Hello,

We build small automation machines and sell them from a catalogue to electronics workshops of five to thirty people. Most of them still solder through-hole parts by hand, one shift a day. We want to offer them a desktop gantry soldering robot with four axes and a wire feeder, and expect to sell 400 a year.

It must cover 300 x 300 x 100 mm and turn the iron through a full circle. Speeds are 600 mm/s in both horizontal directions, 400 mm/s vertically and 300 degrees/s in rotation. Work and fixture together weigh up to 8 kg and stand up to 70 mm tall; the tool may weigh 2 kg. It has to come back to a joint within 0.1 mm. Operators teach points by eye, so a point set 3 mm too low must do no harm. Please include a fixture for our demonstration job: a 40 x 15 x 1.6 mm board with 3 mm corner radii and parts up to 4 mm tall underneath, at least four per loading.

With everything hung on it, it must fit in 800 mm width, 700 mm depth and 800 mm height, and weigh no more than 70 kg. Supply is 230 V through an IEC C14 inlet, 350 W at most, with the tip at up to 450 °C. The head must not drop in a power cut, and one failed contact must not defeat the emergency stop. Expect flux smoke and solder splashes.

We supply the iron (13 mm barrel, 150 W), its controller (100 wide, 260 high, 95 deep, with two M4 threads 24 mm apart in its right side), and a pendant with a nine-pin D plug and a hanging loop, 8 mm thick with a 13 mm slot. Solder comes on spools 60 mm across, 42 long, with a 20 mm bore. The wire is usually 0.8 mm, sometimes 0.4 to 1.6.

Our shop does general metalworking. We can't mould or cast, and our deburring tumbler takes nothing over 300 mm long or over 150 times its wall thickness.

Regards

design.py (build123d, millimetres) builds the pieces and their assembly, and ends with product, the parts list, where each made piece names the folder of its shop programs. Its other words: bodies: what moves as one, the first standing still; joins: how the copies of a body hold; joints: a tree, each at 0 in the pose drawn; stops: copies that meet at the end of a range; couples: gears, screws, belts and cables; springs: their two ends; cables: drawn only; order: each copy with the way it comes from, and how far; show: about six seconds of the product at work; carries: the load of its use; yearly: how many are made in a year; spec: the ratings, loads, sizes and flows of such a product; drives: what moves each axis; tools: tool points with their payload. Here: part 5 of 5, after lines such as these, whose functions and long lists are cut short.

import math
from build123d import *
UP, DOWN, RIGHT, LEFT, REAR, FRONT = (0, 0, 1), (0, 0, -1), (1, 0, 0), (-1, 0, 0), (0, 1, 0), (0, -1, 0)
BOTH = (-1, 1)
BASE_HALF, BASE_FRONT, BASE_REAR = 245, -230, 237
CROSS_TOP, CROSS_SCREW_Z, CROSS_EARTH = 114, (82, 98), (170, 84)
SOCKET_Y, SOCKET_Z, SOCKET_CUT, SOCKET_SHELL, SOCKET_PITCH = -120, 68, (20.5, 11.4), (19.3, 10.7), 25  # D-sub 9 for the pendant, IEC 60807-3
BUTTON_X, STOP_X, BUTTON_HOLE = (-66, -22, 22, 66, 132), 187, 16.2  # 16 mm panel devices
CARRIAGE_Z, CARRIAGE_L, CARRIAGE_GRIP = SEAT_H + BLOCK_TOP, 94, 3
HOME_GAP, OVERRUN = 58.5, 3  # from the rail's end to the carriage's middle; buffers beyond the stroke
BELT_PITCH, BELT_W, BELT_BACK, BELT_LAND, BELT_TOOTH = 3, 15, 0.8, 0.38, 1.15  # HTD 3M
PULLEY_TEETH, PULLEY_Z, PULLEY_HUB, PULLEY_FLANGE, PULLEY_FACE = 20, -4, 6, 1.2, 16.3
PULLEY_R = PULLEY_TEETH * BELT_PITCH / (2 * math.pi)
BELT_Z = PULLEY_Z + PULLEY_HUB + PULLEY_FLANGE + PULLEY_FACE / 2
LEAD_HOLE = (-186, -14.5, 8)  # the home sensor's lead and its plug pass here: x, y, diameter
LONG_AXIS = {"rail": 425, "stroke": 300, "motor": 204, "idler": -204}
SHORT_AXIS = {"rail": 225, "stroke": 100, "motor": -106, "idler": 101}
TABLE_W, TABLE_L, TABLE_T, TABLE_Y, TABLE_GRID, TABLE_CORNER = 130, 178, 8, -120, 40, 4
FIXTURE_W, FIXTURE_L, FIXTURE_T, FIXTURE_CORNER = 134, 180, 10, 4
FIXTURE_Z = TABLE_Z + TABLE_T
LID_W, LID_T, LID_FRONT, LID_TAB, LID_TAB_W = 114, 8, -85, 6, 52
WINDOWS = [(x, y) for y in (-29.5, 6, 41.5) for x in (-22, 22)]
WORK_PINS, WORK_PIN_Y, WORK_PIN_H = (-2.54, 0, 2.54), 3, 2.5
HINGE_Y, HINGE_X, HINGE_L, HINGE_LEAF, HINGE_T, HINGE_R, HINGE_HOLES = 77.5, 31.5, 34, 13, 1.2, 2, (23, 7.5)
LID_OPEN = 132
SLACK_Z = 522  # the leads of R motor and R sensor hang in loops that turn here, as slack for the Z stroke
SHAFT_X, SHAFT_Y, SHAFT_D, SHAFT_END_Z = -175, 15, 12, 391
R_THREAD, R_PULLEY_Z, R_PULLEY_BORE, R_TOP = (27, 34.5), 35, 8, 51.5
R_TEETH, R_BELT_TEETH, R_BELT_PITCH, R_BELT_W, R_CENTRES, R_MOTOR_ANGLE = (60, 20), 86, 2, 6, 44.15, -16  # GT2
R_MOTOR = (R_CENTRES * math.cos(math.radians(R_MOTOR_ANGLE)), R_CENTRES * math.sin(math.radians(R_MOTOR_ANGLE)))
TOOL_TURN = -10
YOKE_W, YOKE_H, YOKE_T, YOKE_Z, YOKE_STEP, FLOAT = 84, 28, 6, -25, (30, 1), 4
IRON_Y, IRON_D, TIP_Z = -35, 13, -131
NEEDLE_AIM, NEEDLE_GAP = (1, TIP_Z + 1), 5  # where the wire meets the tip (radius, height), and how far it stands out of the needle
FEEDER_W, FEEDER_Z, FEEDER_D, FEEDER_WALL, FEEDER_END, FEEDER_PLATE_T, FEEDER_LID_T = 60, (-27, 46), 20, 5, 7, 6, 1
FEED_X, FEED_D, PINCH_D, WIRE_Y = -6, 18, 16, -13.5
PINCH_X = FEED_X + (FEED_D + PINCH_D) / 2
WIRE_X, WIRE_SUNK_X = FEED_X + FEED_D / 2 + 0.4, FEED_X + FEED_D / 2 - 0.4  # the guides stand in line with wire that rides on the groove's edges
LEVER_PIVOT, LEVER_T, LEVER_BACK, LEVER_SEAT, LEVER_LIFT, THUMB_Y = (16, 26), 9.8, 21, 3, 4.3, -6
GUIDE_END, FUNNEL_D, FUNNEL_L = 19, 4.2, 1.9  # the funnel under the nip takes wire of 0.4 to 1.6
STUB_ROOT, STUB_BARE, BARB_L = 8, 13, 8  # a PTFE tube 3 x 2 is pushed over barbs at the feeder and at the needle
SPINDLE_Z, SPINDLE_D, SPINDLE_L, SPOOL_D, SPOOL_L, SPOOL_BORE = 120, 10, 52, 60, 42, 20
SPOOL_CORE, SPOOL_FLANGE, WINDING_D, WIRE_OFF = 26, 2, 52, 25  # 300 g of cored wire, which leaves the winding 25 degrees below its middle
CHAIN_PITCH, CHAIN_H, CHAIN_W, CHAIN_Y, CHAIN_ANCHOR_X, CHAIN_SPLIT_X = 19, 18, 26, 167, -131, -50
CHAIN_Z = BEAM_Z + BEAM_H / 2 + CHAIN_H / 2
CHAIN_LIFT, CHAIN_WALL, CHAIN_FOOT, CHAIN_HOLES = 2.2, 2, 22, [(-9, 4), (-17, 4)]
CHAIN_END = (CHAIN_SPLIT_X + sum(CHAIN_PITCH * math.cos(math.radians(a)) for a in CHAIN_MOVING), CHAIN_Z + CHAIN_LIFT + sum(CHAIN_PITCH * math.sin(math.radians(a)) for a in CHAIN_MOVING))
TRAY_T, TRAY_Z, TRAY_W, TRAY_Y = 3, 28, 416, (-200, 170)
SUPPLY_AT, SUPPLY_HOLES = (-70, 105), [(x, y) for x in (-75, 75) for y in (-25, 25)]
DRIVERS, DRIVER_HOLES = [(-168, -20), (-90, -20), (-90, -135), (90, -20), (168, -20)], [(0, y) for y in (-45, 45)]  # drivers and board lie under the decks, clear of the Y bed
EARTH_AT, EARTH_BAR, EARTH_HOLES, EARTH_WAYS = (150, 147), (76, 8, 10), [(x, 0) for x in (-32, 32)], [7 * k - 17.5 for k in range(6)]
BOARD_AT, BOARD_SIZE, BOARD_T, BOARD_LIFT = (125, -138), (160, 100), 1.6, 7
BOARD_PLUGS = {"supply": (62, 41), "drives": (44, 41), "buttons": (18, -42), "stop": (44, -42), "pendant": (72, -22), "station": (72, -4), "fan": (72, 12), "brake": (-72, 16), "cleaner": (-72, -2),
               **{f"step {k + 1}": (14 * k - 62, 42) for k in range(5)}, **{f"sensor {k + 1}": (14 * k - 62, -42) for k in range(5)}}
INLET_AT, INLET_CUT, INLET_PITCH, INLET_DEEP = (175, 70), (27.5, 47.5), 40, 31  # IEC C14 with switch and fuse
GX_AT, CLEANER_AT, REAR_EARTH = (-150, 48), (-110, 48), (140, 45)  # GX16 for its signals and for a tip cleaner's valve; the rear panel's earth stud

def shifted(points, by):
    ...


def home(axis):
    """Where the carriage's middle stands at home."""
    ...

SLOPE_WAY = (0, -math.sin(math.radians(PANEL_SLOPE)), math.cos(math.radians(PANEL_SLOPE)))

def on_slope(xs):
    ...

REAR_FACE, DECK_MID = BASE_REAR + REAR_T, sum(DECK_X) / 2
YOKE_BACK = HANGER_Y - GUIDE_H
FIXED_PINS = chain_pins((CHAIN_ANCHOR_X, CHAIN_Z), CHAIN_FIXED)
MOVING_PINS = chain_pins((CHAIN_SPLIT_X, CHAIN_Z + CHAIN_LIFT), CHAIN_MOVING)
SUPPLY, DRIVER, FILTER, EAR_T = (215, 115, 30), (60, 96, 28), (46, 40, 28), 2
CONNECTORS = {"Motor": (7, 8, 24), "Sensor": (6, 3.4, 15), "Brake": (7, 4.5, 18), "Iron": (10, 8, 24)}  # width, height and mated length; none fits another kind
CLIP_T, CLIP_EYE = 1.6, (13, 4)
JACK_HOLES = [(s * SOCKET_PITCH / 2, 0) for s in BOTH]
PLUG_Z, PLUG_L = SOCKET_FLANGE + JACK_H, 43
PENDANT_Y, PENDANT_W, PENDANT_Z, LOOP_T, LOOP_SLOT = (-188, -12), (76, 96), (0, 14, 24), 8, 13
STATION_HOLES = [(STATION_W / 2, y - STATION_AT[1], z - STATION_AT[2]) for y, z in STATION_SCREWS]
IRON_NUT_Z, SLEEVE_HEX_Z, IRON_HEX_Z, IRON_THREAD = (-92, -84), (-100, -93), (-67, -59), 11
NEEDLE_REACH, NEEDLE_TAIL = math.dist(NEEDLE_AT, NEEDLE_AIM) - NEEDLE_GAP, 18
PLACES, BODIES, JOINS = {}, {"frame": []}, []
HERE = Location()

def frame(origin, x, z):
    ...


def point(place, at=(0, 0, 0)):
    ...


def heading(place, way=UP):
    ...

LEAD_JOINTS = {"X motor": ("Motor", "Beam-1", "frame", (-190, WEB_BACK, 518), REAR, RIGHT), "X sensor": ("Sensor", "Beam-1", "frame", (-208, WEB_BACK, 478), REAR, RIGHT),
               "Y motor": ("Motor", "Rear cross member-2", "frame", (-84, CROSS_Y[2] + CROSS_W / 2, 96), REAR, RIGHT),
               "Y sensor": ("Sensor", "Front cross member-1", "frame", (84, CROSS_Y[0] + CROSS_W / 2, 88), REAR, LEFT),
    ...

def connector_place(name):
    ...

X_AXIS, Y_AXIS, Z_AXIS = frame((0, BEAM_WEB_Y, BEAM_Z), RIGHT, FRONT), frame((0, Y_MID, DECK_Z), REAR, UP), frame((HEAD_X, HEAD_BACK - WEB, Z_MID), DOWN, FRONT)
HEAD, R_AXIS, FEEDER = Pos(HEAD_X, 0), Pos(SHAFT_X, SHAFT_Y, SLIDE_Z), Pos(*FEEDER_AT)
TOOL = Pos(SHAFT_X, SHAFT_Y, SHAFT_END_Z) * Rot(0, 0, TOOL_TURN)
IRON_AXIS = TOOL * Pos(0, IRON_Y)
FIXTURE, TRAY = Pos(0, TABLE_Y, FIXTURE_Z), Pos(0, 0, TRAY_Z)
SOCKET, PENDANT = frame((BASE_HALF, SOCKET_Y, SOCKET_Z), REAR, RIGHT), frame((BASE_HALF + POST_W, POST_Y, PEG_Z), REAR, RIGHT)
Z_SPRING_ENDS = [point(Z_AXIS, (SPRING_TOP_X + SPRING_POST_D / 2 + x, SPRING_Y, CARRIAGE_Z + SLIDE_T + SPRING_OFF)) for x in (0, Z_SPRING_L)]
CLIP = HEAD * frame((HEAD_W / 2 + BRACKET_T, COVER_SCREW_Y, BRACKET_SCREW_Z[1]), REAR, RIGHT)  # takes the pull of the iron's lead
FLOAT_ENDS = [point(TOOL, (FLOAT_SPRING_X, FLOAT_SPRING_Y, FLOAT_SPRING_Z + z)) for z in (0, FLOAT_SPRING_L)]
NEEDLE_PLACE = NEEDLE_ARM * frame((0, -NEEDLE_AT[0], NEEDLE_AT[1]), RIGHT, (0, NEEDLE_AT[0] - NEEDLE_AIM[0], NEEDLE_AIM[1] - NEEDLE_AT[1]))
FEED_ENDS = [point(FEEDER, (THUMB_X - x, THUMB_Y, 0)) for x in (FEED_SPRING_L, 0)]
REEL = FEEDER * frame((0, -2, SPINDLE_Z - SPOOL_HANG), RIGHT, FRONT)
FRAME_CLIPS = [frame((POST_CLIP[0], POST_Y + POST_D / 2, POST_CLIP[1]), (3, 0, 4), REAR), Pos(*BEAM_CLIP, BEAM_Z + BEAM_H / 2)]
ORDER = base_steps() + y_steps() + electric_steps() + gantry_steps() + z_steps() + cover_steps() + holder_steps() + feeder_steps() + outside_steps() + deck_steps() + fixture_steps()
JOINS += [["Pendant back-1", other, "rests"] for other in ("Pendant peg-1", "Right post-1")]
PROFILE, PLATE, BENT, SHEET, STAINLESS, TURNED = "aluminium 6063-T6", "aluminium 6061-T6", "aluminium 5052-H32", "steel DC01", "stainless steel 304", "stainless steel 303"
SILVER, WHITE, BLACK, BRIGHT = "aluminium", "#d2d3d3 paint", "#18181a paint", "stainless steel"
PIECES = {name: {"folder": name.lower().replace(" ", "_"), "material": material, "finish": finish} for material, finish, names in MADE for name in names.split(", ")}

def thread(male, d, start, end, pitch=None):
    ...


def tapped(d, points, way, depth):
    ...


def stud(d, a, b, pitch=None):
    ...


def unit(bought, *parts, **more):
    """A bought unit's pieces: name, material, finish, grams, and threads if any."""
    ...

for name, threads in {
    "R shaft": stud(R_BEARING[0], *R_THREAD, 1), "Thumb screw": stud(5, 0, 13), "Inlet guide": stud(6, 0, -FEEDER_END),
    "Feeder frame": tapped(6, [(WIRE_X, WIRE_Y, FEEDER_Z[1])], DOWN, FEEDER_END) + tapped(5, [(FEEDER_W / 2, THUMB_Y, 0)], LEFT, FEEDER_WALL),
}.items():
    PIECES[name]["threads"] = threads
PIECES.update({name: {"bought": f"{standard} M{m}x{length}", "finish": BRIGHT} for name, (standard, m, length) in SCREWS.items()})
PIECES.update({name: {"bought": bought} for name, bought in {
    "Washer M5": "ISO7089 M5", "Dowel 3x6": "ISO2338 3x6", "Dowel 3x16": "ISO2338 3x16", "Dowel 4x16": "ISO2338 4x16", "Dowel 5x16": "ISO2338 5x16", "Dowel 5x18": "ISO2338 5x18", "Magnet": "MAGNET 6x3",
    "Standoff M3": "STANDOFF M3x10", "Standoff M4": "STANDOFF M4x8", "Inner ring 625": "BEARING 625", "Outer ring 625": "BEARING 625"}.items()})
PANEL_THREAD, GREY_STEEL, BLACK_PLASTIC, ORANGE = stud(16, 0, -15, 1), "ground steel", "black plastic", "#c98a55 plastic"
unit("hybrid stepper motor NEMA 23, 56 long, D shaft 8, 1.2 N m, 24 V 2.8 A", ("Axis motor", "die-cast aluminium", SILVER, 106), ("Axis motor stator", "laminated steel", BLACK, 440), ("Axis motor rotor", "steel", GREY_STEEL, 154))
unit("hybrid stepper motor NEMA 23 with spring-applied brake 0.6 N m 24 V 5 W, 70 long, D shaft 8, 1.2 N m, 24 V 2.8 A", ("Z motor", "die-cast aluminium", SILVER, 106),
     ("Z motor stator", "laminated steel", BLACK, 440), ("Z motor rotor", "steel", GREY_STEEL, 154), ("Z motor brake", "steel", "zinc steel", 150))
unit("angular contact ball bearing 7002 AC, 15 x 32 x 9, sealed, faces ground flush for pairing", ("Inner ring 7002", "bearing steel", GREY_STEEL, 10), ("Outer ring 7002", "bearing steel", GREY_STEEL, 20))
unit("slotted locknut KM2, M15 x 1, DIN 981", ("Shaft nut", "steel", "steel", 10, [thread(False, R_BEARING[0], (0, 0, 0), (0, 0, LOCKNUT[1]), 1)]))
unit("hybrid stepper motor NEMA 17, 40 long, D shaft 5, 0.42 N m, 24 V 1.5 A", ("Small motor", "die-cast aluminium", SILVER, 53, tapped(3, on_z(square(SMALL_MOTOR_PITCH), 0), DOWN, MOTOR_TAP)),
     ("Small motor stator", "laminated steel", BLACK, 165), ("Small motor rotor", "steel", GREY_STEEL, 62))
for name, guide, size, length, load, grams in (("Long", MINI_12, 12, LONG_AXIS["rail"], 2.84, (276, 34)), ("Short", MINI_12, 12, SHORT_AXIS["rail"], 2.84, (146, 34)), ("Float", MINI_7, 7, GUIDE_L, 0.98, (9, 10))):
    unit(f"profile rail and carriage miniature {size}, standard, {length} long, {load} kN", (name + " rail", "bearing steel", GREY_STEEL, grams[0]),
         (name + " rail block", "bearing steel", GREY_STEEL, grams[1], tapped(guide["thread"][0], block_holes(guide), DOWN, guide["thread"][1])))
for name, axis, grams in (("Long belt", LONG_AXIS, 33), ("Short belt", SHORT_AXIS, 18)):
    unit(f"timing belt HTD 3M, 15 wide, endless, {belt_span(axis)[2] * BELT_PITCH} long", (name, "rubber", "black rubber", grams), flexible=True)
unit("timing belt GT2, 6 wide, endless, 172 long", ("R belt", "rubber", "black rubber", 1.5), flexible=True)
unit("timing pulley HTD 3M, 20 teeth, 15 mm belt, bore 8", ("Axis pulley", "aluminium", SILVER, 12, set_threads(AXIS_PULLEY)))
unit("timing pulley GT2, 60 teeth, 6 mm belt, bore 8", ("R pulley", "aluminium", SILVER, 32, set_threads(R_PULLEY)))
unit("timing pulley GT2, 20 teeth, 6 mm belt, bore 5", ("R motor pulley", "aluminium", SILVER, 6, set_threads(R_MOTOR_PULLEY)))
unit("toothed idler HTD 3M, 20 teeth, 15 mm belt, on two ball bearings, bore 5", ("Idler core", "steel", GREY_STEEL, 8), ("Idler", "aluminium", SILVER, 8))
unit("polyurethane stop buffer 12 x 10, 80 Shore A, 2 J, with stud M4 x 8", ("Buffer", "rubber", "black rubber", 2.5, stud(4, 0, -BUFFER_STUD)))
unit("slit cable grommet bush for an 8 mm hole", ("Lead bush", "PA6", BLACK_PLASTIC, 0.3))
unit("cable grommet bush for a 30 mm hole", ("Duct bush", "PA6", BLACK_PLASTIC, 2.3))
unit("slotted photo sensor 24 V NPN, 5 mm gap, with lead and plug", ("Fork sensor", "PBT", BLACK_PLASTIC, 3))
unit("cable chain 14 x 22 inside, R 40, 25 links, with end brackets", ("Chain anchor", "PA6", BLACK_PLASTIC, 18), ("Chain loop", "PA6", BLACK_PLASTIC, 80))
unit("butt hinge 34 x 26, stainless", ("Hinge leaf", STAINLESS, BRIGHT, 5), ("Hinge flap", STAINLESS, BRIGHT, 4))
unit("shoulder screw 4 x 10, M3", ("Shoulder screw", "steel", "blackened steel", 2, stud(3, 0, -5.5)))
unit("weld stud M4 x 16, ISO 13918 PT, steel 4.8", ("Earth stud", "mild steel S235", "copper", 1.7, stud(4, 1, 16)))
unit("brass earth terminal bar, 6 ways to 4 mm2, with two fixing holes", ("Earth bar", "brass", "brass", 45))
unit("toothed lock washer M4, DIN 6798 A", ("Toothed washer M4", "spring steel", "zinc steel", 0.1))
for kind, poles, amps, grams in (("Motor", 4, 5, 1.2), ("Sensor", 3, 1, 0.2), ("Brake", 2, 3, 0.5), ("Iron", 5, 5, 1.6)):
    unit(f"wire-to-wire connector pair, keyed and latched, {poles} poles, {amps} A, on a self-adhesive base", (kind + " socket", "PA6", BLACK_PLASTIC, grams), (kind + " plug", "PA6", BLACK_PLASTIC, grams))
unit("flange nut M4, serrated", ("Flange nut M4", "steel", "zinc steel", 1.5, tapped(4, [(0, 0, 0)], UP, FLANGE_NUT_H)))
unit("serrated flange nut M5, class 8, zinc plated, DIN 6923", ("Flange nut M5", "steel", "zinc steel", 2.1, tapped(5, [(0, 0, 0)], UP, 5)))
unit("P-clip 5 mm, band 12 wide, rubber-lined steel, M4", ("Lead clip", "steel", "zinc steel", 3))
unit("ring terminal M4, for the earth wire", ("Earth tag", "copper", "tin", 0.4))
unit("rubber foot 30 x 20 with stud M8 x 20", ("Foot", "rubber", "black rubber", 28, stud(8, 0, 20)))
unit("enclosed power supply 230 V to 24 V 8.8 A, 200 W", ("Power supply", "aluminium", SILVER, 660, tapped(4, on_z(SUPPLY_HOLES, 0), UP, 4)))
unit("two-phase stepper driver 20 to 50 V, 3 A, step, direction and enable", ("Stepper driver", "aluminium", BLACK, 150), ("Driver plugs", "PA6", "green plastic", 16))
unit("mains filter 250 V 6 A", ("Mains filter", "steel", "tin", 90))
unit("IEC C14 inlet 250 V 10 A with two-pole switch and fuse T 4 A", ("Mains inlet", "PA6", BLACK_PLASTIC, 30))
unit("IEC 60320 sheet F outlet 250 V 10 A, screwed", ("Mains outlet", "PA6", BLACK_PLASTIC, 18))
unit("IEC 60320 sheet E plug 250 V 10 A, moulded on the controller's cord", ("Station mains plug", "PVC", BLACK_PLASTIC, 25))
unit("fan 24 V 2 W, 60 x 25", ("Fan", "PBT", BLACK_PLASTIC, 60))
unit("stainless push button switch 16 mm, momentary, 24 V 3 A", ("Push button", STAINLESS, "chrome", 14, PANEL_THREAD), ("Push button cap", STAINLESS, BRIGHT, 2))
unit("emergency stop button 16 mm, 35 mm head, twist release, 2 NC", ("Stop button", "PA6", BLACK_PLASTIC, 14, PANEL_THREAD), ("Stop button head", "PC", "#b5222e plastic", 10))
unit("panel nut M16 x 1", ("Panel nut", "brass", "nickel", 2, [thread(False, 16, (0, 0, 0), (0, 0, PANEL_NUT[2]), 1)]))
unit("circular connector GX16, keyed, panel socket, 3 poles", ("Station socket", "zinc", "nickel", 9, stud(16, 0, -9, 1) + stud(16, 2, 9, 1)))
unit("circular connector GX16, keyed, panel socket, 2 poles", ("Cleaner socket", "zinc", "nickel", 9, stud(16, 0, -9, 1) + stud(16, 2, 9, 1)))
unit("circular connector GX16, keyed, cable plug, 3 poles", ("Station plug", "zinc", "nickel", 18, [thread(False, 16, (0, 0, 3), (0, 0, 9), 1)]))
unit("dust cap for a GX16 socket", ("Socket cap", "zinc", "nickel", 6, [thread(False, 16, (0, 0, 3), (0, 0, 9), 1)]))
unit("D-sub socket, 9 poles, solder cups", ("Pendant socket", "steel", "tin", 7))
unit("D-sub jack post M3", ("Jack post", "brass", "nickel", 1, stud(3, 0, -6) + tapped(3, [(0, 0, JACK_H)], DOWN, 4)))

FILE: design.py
unit("D-sub plug, 9 poles, moulded on the pendant's lead", ("Pendant plug", "PVC", ORANGE, 25, [thread(True, 3, (x, y, PLUG_Z), (x, y, PLUG_Z - 3.4)) for x, y in JACK_HOLES]))
unit("teach pendant 24 V 2 W with display and keypad, RS-232", ("Pendant back", "ABS", "#b06a38 plastic", 170), ("Pendant front", "ABS", "#2c2c33 plastic", 190))

unit("soldering temperature controller 230 V 150 W, with fuse and cut-out", ("Station case", "steel", WHITE, 2450, tapped(4, STATION_HOLES, LEFT, 8)), ("Station front", "PC", "#1b1b1c plastic", 110),
     ("Station screen", "glass", "#4a4e48 plastic", 2.2), ("Station keys", "ABS", "white plastic", 2), ("Station rocker", "PC", "#7a1c1c plastic", 5), ("Station feet", "rubber", "black rubber", 6))
unit("robot soldering iron 36 V 150 W with thermocouple", ("Iron", STAINLESS, BRIGHT, 55, stud(IRON_THREAD, *IRON_NUT_Z, 0.75)), ("Iron relief", "silicone", "black rubber", 4))
unit("soldering tip, iron-plated copper, conical", ("Iron tip", "copper", "blackened steel", 16))
unit("tip sleeve with nut M11 x 0.75", ("Tip nut", STAINLESS, BRIGHT, 10, [thread(False, IRON_THREAD, (0, 0, IRON_NUT_Z[0]), (0, 0, IRON_NUT_Z[1]), 0.75)]))
unit("solder wire feed needle for 0.8 mm wire, with a barbed tail for tube 3 x 2", ("Wire needle", STAINLESS, BRIGHT, 3))
unit("barbed press-in nipple for tube 3 x 2, bore 1.7", ("Tube stub", STAINLESS, BRIGHT, 0.6))
unit("silicone sponge pad 4 x 2, self-adhesive", ("Lid pad", "foam", "#a8442c rubber", 0.02))
unit("spool of lead-free cored solder wire 0.8 mm, 300 g net, 60 x 42", ("Solder spool", "PS", "#11622e plastic", 17), ("Solder winding", "tin solder", "tin", 300), prop=True)
unit("small circuit board to be soldered", ("Work", "FR4", "#1c2a22 plastic", 2), prop=True)

LINEAR = (("X", LONG_AXIS, X_AXIS, "frame", "head", 2, 600), ("Y", LONG_AXIS, Y_AXIS, "frame", "table", 1, 600), ("Z", SHORT_AXIS, Z_AXIS, "head", "slide", 3, 400))
HOLDING, SMALL_HOLDING = 1.2, 0.42  # N m; a third of it is rated at speed, half for the slow axes
JOINTS, STOPS, COUPLES, DRIVES = [], [], [], []


def hinge(name, on, place, at=(0, 0, 0), axis=UP, moves=None, **more):
    return {"name": name, "type": "hinge", "on": on, "moves": moves or name, "at": point(place, at), "axis": heading(place, axis), **more}


for name, axis, bed, fixed, moving, n, speed in LINEAR:
    ends, belt = (-OVERRUN, axis["stroke"] + OVERRUN), f"Long belt-{n}" if axis is LONG_AXIS else "Short belt-1"
    JOINTS += [{"name": name, "type": "slide", "on": fixed, "moves": moving, "at": point(bed, (home(axis), 0, CARRIAGE_Z)), "axis": heading(bed, RIGHT), "range": list(ends)},
               hinge(name + " rotor", fixed, bed, (axis["motor"], 0, 0)), hinge(name + " idler", fixed, bed, (axis["idler"], 0, BELT_Z))]
    STOPS += [{"joint": name, "at": end, "between": [f"Belt jaw-{n}", f"Buffer-{2 * n - 1 + k}"]} for k, end in enumerate(ends)]
    COUPLES += [{"follows": name + " rotor", "drive": name, "ratio": -360 / (PULLEY_TEETH * BELT_PITCH), "between": [f"Axis pulley-{n}", f"Belt jaw-{n}"], "belt": belt},
                {"follows": name + " idler", "drive": name + " rotor", "between": [f"Idler-{n}", f"Axis pulley-{n}"], "belt": belt}]
    motor = ["Z motor-1", "Z motor rotor-1"] if name == "Z" else [f"Axis motor-{n}", f"Axis motor rotor-{n}"]
    DRIVES.append({"joint": name, "by": motor, "rated": round(HOLDING / 3 / PULLEY_R * 1000), "peak": int(HOLDING / PULLEY_R * 1000), "speed": speed, "brake": name == "Z"})
R_RATIO = R_TEETH[0] / R_TEETH[1]
JOINTS += [hinge("R", "slide", R_AXIS, moves="wrist", range=[-180, 180]), hinge("R rotor", "slide", R_AXIS, (*R_MOTOR, R_PULLEY_Z)),
           {"name": "float", "type": "slide", "on": "wrist", "moves": "iron", "at": point(TOOL, (0, YOKE_BACK, YOKE_Z)), "axis": list(UP), "range": [0, FLOAT]},
           hinge("feed", "head", FEEDER, (FEED_X, WIRE_Y, 0), REAR, "feed roller"), hinge("feed lever", "head", FEEDER, (LEVER_PIVOT[0], -LEVER_T / 2, LEVER_PIVOT[1]), FRONT, range=[0, LEVER_LIFT]),
           hinge("pinch roller", "feed lever", FEEDER, (PINCH_X, WIRE_Y, 0), REAR),
           hinge("lid", "table", FIXTURE, (0, HINGE_Y, FIXTURE_T + LID_T + HINGE_R), LEFT, range=[0, LID_OPEN], holds_by="hand")]
STOPS += [{"joint": "float", "at": at, "between": ["Yoke plate-1", "Dowel 5x18-1"]} for at in (0, FLOAT)]
STOPS += [{"joint": "feed lever", "at": 0, "between": ["Outer ring 625-1", "Feed roller-1"]}, {"joint": "feed lever", "at": LEVER_LIFT, "between": ["Feed lever-1", "Thumb screw-1"]},
          {"joint": "lid", "at": 0, "between": ["Fixture lid-1", "Fixture base-1"]}]
COUPLES += [{"follows": "R rotor", "drive": "R", "between": ["R motor pulley-1", "R pulley-1"], "belt": "R belt-1"},
            {"follows": "pinch roller", "drive": "feed", "between": ["Outer ring 625-1", "Feed roller-1"], "friction": True}]
DRIVES += [{"joint": "R", "by": ["Small motor-1", "Small motor rotor-1"], "rated": SMALL_HOLDING / 2 * R_RATIO, "peak": SMALL_HOLDING * R_RATIO, "speed": 300, "brake": False},
           {"joint": "feed", "by": ["Small motor-2", "Small motor rotor-2"], "rated": SMALL_HOLDING / 2, "peak": SMALL_HOLDING, "speed": 320, "brake": False}]


def way(points, body="frame", place=HERE):
    return [[body, point(place, p)] for p in points]


def cable(d, *ways, finish="black rubber"):
    """Each point heads from the one before it to the one after."""
    stops = sum(ways, [])
    steps = [Vector(*stops[min(k + 1, len(stops) - 1)][1]) - Vector(*stops[max(k - 1, 0)][1]) for k in range(len(stops))]
    return {"d": d, "finish": finish, "through": [[*stop, [round(c, 3) for c in step.normalized()]] for stop, step in zip(stops, steps)]}


def plugged(d, name, before, after, **more):
    """A lead in two lengths: up to its connector, and from there to the device."""
    kind, _, body, *_ = LEAD_JOINTS[name]
    half = CONNECTORS[kind][2] / 2
    near, socket, plug, far = way([(0, 0, z) for z in (-half - d, -half, half, half + d)], body, connector_place(name))
    return [cable(d, before, [near, socket], **more), cable(d, [plug, far], after, **more)]


def lane(stops, across, out):
    """One cable's place in a harness that runs in an upright plane."""
    moved = []
    for k, (body, (x, y, z)) in enumerate(stops):
        (x0, _, z0), (x1, _, z1) = stops[max(k - 1, 0)][1], stops[min(k + 1, len(stops) - 1)][1]
        run = math.hypot(x1 - x0, z1 - z0)
        moved += way([(x - out * (z1 - z0) / run, y + across, z + out * (x1 - x0) / run)], body)
    return moved


def hanging_loop(down, up):
    """The half circle between a lead's falling and rising lengths. It rolls down half as far as the slide."""
    middle, half = (Vector(*down, SLACK_Z) + Vector(*up, SLACK_Z)) / 2, (Vector(*down) - Vector(*up)) / 2
    return [tuple(middle + half * math.cos(a) + Vector(*DOWN) * half.length * math.sin(a)) for a in map(math.radians, range(0, 181, 45))]


def plug(name, *then, pin=0, side=0):
    """Up out of a plug on the board, and on."""
    x, y = shifted([BOARD_PLUGS[name]], BOARD_AT)[0]
    top = TRAY_Z + TRAY_T + BOARD_LIFT + BOARD_T
    return way([(x + side, y + pin, top), (x + side, y + pin, top + 12), *then])


def driver(k, y, *then):
    x, top = DRIVERS[k][0] + DRIVER[0] / 2 - 5, TRAY_Z + TRAY_T + 16
    return way([(x, DRIVERS[k][1] + y, top), (x, DRIVERS[k][1] + y, top + 10), *then])


def earth_wire(k, *then):
    """Rearward out of a way of its own on the earth bar."""
    x, y, z = EARTH_AT[0] + EARTH_WAYS[k], EARTH_AT[1] + EARTH_BAR[1] / 2, TRAY_Z + TRAY_T + EARTH_BAR[2] / 2
    return cable(2.6, way([(x, y, z), (x, y + 6, z), *then]), finish=EARTH)


def sensor_lead(bed, body):
    """Through the web, and along the rail's foot to the sensor of a long axis."""
    x, y, _ = LEAD_HOLE
    return way([(x + 4, y, -14), (x + 1, y, -4), (x - 2, y, 2), (x - 10, y - 1, 4.5), (-208, -15.5, 5), (-215, -16.5, 9), (-216.5, -20, 12)], body, bed)


POST_WAY = way([(-200, 140, 68), (-230, 140, 62), (-246, 140, 64), (-256.8, 140, 82), (-257.5, 141, 120), (-257.5, 144, 440), (-257.5, 146, 482), (-246, 148, 501), (-226, 148, 505)])
CHAIN_RUN = way([(x, CHAIN_Y, z) for x, z in [(CHAIN_ANCHOR_X - CHAIN_FOOT - 3, CHAIN_Z), *FIXED_PINS[::2]]]) + way([(x, CHAIN_Y, z) for x, z in MOVING_PINS[2:] + [(CHAIN_END[0] - CHAIN_FOOT, CHAIN_END[1])]], "head")
CHAIN_WAY = POST_WAY + way([(-209, 147, 519), (-200, 147, 543), (-182, 155, 556)]) + CHAIN_RUN
SUPPLY_STEP = SUPPLY_AT[0] + SUPPLY[0] / 2 - 8, TRAY_Z + TRAY_T + 16
INLET_TAB_Y = REAR_FACE - INLET_DEEP
STUB_END = FEEDER_Z[0] - GUIDE_END - STUB_BARE - BARB_L
BROWN, BLUE, EARTH, GREY, RED = "#6b4226 plastic", "#1f4fa8 plastic", "#7fa820 plastic", "grey plastic", "#b02020 plastic"


def supply(y, *then):
    return way([(SUPPLY_STEP[0], y, SUPPLY_STEP[1]), (SUPPLY_STEP[0] + 2, y, SUPPLY_STEP[1] + 12), *then])


# Rails. 230 V, T 4 A: inlet with two-pole switch and fuse, filter, then the power supply and the temperature controller's outlet.
#   Earth goes to a bar on the tray, with a way each for the inlet, the supply, the filter, the outlet, the rear panel's welded stud (which bonds the decks) and a cross member (which bonds the frame).
#   24 V 8.8 A from the power supply to the board (J1, F1 7.5 A). K2 passes it on to the five drivers (J2, 5.5 A at most) through 4.7 ohm, which K1 bridges once their capacitors are charged.
#   Each of the stop button's two contacts breaks one relay's coil and shuts the buffers for step, enable and brake; the board reads both contacts and the drivers' rail, and won't start with a welded relay.
#   The small 24 V circuits have resettable fuses of 0.5 A or less: logic, sensors, pendant, stop button with brake, fan with cleaner.
#   5 V 0.5 A and 3.3 V 0.2 A are made on the board. 36 V 150 W for the iron comes from the temperature controller, with the thermocouple and the tip's earth in the same lead, which runs through the chain.
# Drivers: X, Z, Y (NEMA 23, 2.8 A, 4 x 0.75 mm2), R and feed (NEMA 17, 1.5 A, 4 x 0.34 mm2); each has step, direction and enable from J3 to J7.
# Z brake: 24 V 0.21 A on J19, fed through the stop button, so that a stop or a power cut closes it.
# Inputs: home sensors X, Y, Z, R and the wire sensor on J8 to J12, five buttons on J13, stop button on J14, pendant (24 V, RS-232) on J15, the controller's ready and sleep lines on J16.
# Fan: 24 V on J17. The Clean button switches 24 V 0.2 A from J20 to a socket in the rear panel, for a tip cleaner's air valve.
CABLES = [
    # mains
    *[cable(2.6, way([(175 + s * 7, INLET_TAB_Y, 62), (174 + s * 7, 194, 62), (158 + s * 9, 160, 54), (150 + s * 9, 135, 50)]), finish=colour) for s, colour in zip(BOTH, (BROWN, BLUE))],
    *[cable(2.6, supply(150 + s * 5, (52, 148 + s * 5, 64), (100, 100 + s * 7, 56), (130, 76 + s * 3, 48), (144 - s * 3, 82, 46), (146 - s * 4, 95, 46)), finish=colour) for s, colour in zip(BOTH, (BROWN, BLUE))],
    cable(5, way([(164, 95, 46), (167, 78, 47), (186, 66, 52), (204, 90, 58), (200, 150, 60), (160, 186, 46), (60, 196, 44), (-60, 196, 44), (-120, 187, 62), (-162, 184, 77), (-185, 195, 82), (-190, 218, 82)])),
    # protective earth: supply, outlet, rear panel, filter, inlet, cross member
    earth_wire(0, (122, 166, 40), (90, 160, 56), (54, 136, 67), (SUPPLY_STEP[0] + 4, 132, 59), (SUPPLY_STEP[0], 132, SUPPLY_STEP[1])),
    earth_wire(1, (130, 180, 35), (60, 203, 36), (-60, 203, 36), (-120, 196, 54), (-166, 197, 72), (-180, 205, 75), (-183, 218, 75)),
    earth_wire(2, (149, 190, 37), (156, 216, 42), (153, 228, 45), (REAR_EARTH[0] + 4.5, 230.9, REAR_EARTH[1])),
    earth_wire(3, (154, 166, 42), (152, 160, 52), (150, 146, 53), (150, 135, 52)),
    earth_wire(4, (168, 182, 42), (175, 198, 51), (175, INLET_TAB_Y, 52)),
    earth_wire(5, (180, 166, 40), (192, 146, 56), (192, 112, 72), (184, 96, 82), (CROSS_EARTH[0] + 4.5, 91, CROSS_EARTH[1])),
    # 24 V, and step signals
    *[cable(2.6, plug("supply", (186 + s * 2.5, -82, 68), (140 + s * 2.5, -40, 72), (120 + s * 3, 36, 70), (52, 62 + s * 5, 66), side=s * 2.5), supply(70 + s * 5)[::-1], finish=colour) for s, colour in zip(BOTH, (RED, "black plastic"))],
    cable(4.5, plug("drives", (176, -84, 66), (204, -56, 64), (205, -22, 66)), driver(4, 8)[::-1], finish=RED),
    *[cable(4, driver(k, 12, (DRIVERS[k][0] + 10, -8, 67), (DRIVERS[n][0] + 40, -12, 67)), driver(n, 8)[::-1], finish=RED) for k, n in ((4, 3), (3, 1), (1, 0))],
    cable(4, driver(1, 17, (-56, -16, 71), (-52, -60, 70), (-58, -112, 70)), driver(2, 8)[::-1], finish=RED),
    *[cable(3, plug(f"step {k + 1}", *route), driver(k, -24)[::-1], finish=GREY) for k, route in enumerate(([(48, -88, 63), (-110, -74, 64), (-138, -56, 64)], [(62, -84, 66), (-36, -68, 66), (-60, -54, 65)],
                                                                                                           [(76, -104, 64), (-30, -150, 64), (-56, -158, 64)], [(108, -82, 63), (114, -58, 64)], [(132, -86, 63), (184, -56, 64)]))],
    # buttons, pendant, fan, and the signals of controller and cleaner
    *[cable(2.5, plug("buttons", ((143 + x) / 2, -200, 58), (x, -218, 62), (x, -232, 70)), way([(0, 0, -30)], place=frame(at, RIGHT, SLOPE_WAY)), finish=GREY) for x, at in zip(BUTTON_X, on_slope(BUTTON_X))],
    cable(3.5, plug("stop", (177, -194, 62), (STOP_X, -218, 61), (STOP_X, -232.5, 70)), way([(0, 0, -28)], place=frame(on_slope([STOP_X])[0], RIGHT, SLOPE_WAY)), finish=RED),
    cable(3.5, plug("pendant", (201, -146, 66), (214, SOCKET_Y - 3, SOCKET_Z), (BASE_HALF - 10, SOCKET_Y, SOCKET_Z)), finish=GREY),
    *[cable(1.2, plug("fan", (204, -100 + 2 * s, 60 - 2 * s), (214, -40, 66 - 2 * s), (212, 120, 66 - 2 * s), (140, 190, 68 - 2 * s), (120, 222, 70 - 3 * s), pin=s * 1.25), finish=colour) for s, colour in zip(BOTH, (RED, "black plastic"))],
    cable(3, plug("station", (206, -124, 62), (219, -40, 70), (205, 40, 64), (90, 42, 73), (-80, 44, 66), (-138, 115, 66), (-147, 168, 65), (-149, 200, 53), (-150, 227, 48)), finish=GREY),
    cable(2.5, plug("cleaner", (42, -124, 62), (10, 20, 63), (-96, 120, 64), (-107, 168, 64), (-109, 204, 50), (-110, 227, 48)), finish=GREY),
    # motors and brake
    *plugged(4.5, "X motor", driver(0, 28, (-150, 30, 68), (-175, 110, 69)) + lane(POST_WAY, -7, -2)[:-1] + way([(-230, 134, 507), (-218, 128, 516)]), way([(-150, 130, 516), (100, 146, 503), (175.8, 150, 501)])),
    *plugged(4.5, "Y motor", driver(2, 28, (-56, -92, 68), (-62, 20, 66), (-104, 140, 66), (-121, 172, 67), (-123, 184, 80), (-115, 183, 93)), way([(-54, 186, 94), (-43, 199, 88), (-28.2, 205, 86)])),
    *plugged(4.5, "Z motor", driver(1, 28, (-76, 34, 68), (-165, 118, 68)) + lane(CHAIN_WAY, -6.5, -2) + way([(-176, 160, 643), (-190, 156, 641)], "head"),
             way([(-196, 95, 640), (-193, 89, 651), (-182.2, 92, 660)], "head")),
    *plugged(2.5, "Z brake", plug("brake", (42, -108, 63), (-20, 36, 64), (-160, 108, 65)) + lane(CHAIN_WAY, 2, 3) + way([(-172, 166, 637), (-183, 157, 636)], "head"),
             way([(-187, 115, 638), (-187, 114, 649), (-187, 128, 661), (-185, 139, 667), (-178, 141, 668.5)], "head"), finish=RED),
    *plugged(3.5, "R motor", driver(3, 28, (100, 34, 66), (-40, 60, 66), (-165, 145, 68)) + lane(CHAIN_WAY, -2, -2) + way([(-176, 165, 646), (-191, 158, 658), (-194, 140, 676), (-193, 104, 687)], "head")
             + way([(-192, 80, 688), (-192, 50, 689), (-190, 0, 689), (-192, -22, 668), (-193, -23, 590), *hanging_loop((-193, -23), (-165, -17))], "head") + way([(-173, -11, 578)], "slide"),
             way([(-170, -14, 632), (-158, -22, 631), (-144, -23, 620), (-134, -18.3, 610)], "slide")),
    *plugged(3.5, "feed motor", driver(4, 28, (175, 36, 66), (-30, 52, 69), (-165, 130, 70)) + lane(CHAIN_WAY, 2, -2)
             + way([(-168, 169, 648), (-170, 167, 663), (-154, 164, 670), (-118, 162, 664), (-101, 156, 658), (-97, 134, 651), (-95, 76, 643), (-97, 60, 637)], "head"),
             way([(-96, 58, 581), (-90, 60, 569), (-79.2, 62, 566)], "head")),
    # sensors
    *plugged(2.5, "X sensor", plug("sensor 1", (40, -170, 66), (-110, -78, 70), (-185, 100, 69)) + lane(POST_WAY, -6, 3)[:-1] + way([(-236, 136, 492), (-228, 127, 481)]),
             way([(-190, 129, 477), (-183, 137, 480), (-180, 137, 485.5)]) + sensor_lead(X_AXIS, "frame"), finish=GREY),
    *plugged(2.5, "Y sensor", plug("sensor 2", (86, -184, 66), (101, -197, 76), (102, -206, 86)), way([(50, -200, 87), (26, -182, 88), (16, -178, 96)]) + sensor_lead(Y_AXIS, "frame"), finish=GREY),
    *plugged(2.5, "Z sensor", plug("sensor 3", (70, -164, 68), (-100, -78, 70), (-178, 104, 70)) + lane(CHAIN_WAY, -7, 3) + way([(-178, 160, 638), (-195, 153, 646), (-199, 130, 646), (-200, 96, 645), (-198, 84, 643)], "head"),
             way([(-194, 78, 677), (-192, 70, 679), (-192, 60, 680), (-186, 54, 679)], "head"), finish=GREY),
    *plugged(2.5, "R sensor", plug("sensor 4", (80, -160, 70), (-90, -78, 70), (-172, 108, 70)) + lane(CHAIN_WAY, -4, 3) + way([(-180, 163, 639), (-197, 156, 652), (-198, 138, 668), (-195, 96, 681)], "head")
             + way([(-192, 78, 683.5), (-192, 50, 684), (-198, 20, 684), (-199, -12, 655), (-200, -16, 580), *hanging_loop((-200, -17), (-200, 9))], "head") + way([(-199, 11, 574)], "slide"),
             way([(-197, 18, 614), (-197, 28, 612), (-197, 32, 590), (-196, 37, 567.5), (-184, 41, 561)], "slide"), finish=GREY),

    *plugged(2.5, "wire sensor", plug("sensor 5", (90, -156, 72), (-80, -78, 71), (-166, 112, 70)) + lane(CHAIN_WAY, -1, 3)
             + way([(-172, 166, 642), (-177, 164, 660), (-156, 160, 676), (-114, 159, 672), (-97, 155, 664), (-92, 128, 656), (-92, 66, 648), (-98, 48, 644)], "head"),
             way([(-96, 45, 606), (-82, 46, 601), (-69, 41, 600), (-67, 31, 600), (-67, 20, 599.5), (-62, 13, 596), (-55.4, 17, 591)], "head"), finish=GREY),
    # the iron, and the solder wire in its PTFE tube
    *plugged(5, "iron", way([(-350, 165, 275), (-354, 183, 245), (-360, 190, 190), (-371, 195, 134), (-390, 200, 72), (-394, 208, 31), (-378, 203, 7), (-344, 175, 3), (-314, 164, 3), (-287, 180, 3), (-272, 225, 3),
                             (-262, 268, 4), (-272, 285, 10), (-286, 268, 18), (-302, 238, 27), (-337, 225, 47), (-351, 225, 82), (-347, 220, 119), (-328, 212, 166), (-292, 194, 206)])
             + way([(x, *CLIP_EYE) for x in (-12, 12)], place=FRAME_CLIPS[0]) + way([(-218, 192, 327), (-207, 196, 404), (-210, 194, 480), (-216, 188, 524), (-210, 185, 543)])
             + way([(x, *CLIP_EYE) for x in (-9, 9)], place=FRAME_CLIPS[1]) + lane(CHAIN_RUN, 7.7, -1) + way([(-173, 175, 648), (-179, 175, 666), (-163, 174, 683), (-122, 171, 680), (-101, 157, 672)], "head"),
             way([(x, *CLIP_EYE) for x in (12, -12)], "head", CLIP) + way([(-96, 44, 672), (-93, 27, 673), (-87, 14, 652), (-88, 9, 598), (-88, 2, 564), (-77, -14, 523), (-56, -38, 478), (-39, -66, 433)], "head")
             + way([(-44, -88, 412), (-66, -92, 401), (-97, -82, 406), (-129, -58, 426)], "slide") + way([(-156, -34, 431), (-176, -22, 425), point(IRON_AXIS, (0, 0, 20))], "iron")),
    cable(0.8, way([(WINDING_D / 2 + 0.4, 0, SPOOL_L / 2)], "head", REEL * Rot(0, 0, -WIRE_OFF)),
          way([(11, -17, 83), *[(WIRE_X if z else WIRE_SUNK_X, WIRE_Y, z) for z in (62, 44, 12, 0, -10, -20, STUB_END + BARB_L)]], "head", FEEDER), finish="tin"),
    cable(3, way([(WIRE_X, WIRE_Y, z) for z in (STUB_END + BARB_L, STUB_END - 8)], "head", FEEDER), way([(-47, -6, 465), (-39, -55, 412)], "head"), way([(-36, -115, 391), (-53, -150, 374), (-102, -158, 365)], "slide"),
          way([(-157, -135, 350), (-190, -102, 327)], "iron"), way([(0, 0, z - NEEDLE_TAIL) for z in (-8, BARB_L)], "iron", NEEDLE_PLACE), finish="white plastic"),
    cable(0.8, way([(0, 0, NEEDLE_REACH + z) for z in (-2, NEEDLE_GAP - 0.5)], "iron", NEEDLE_PLACE), finish="tin"),
    # the temperature controller's mains and signal leads, behind the post, and the pendant's
    cable(6, way([(-330, 175, 480), (-318, 204, 478), (-284, 212, 445), (-276, 212, 300), (-274, 216, 150), (-262, 262, 100), (-232, 320, 86), (-200, 326, 82), (-190, 304, 82), (-190, 285, 82)])),
    cable(4, way([(-320, 175, 450), (-310, 196, 448), (-274, 200, 420), (-264, 202, 300), (-262, 206, 140), (-254, 262, 66), (-210, 318, 50), (-166, 322, 48), (-150, 298, 48), (-150, 278, 48)])),
    cable(5.5, way([(0, PENDANT_Y[0] - 36, 9)], place=PENDANT),
          way([(283, 140, 180), (288, 140, 110), (289, 136, 40), (282, 95, 3), (255, -40, 3), (200, -130, 3), (198, -200, 3), (244, -238, 3), (278, -251, 3), (314, -257, 3), (348, -249, 3), (372, -213, 3), (380, -165, 3),
               (365, -115, 3), (333, -77, 3), (301, -67, 3), (282, -50, 3), (305, -29, 3), (332, -27, 3), (358, -42, 3), (380, -76, 3), (396, -104, 4), (389, -119, 13), (368, -120, 29), (339, -120, 48), (312, -120, 63)]),
          way([(0, 0, PLUG_L)], place=SOCKET), finish="#d9b48c plastic"),
]

TIP = point(IRON_AXIS, (0, 0, TIP_Z))
TOUCH = TIP[2] - FIXTURE_Z - FIXTURE_T  # the Z stroke that sets the tip on the work


def solder(window, turn):
    """Goes over a window with the iron turned, dips beside the middle pin, feeds wire, and lifts."""
    tip = point(Pos(SHAFT_X, SHAFT_Y) * Rot(0, 0, TOOL_TURN + turn), (0, IRON_Y, 0))
    x, y = shifted([WINDOWS[window]], (0, WORK_PIN_Y - 2.2))[0]
    return [{"move": {"X": round(x - tip[0], 1), "Y": round(tip[1] - TABLE_Y - y, 1), "Z": TOUCH - 30, "R": turn}, "seconds": 0.8 if window else 1.4}, {"move": {"Z": TOUCH}, "seconds": 0.4},
            {"move": {"feed": 120 * (window + 1)}, "seconds": 0.4}, {"move": {"Z": TOUCH - 30}, "seconds": 0.3}]


product = {
    "name": "Desktop gantry soldering robot",
    "yearly": 400,
    "pieces": PIECES,
    "bodies": BODIES,
    "joins": JOINS,
    "joints": JOINTS,
    "stops": STOPS,
    "couples": COUPLES,
    "drives": DRIVES,
    "springs": [{"copy": "Z spring-1", "from": ["head", Z_SPRING_ENDS[0]], "to": ["slide", Z_SPRING_ENDS[1]]},
                {"copy": "Float spring-1", "from": ["iron", FLOAT_ENDS[0]], "to": ["wrist", FLOAT_ENDS[1]]},
                {"copy": "Feed spring-1", "from": ["feed lever", FEED_ENDS[0]], "to": ["head", FEED_ENDS[1]]}],
    "tools": [{"on": "Iron tip-1", "at": TIP, "payload_kg": 2}, {"on": "Table-1", "at": [0, TABLE_Y, FIXTURE_Z], "payload_kg": 8}],
    "carries": [{"on": ["Table-1"], "newtons": 80}],
    "cables": CABLES,
    "order": ORDER,
    "show": solder(0, 0) + solder(3, 60) + solder(4, -45) + [{"move": {"X": 0, "Y": 0, "Z": 0, "R": 0}, "seconds": 1.2}],
    "spec": {"grams": 60000, "volts": 230, "watts": 350, "hot": {"Iron tip-1": 450}},
}
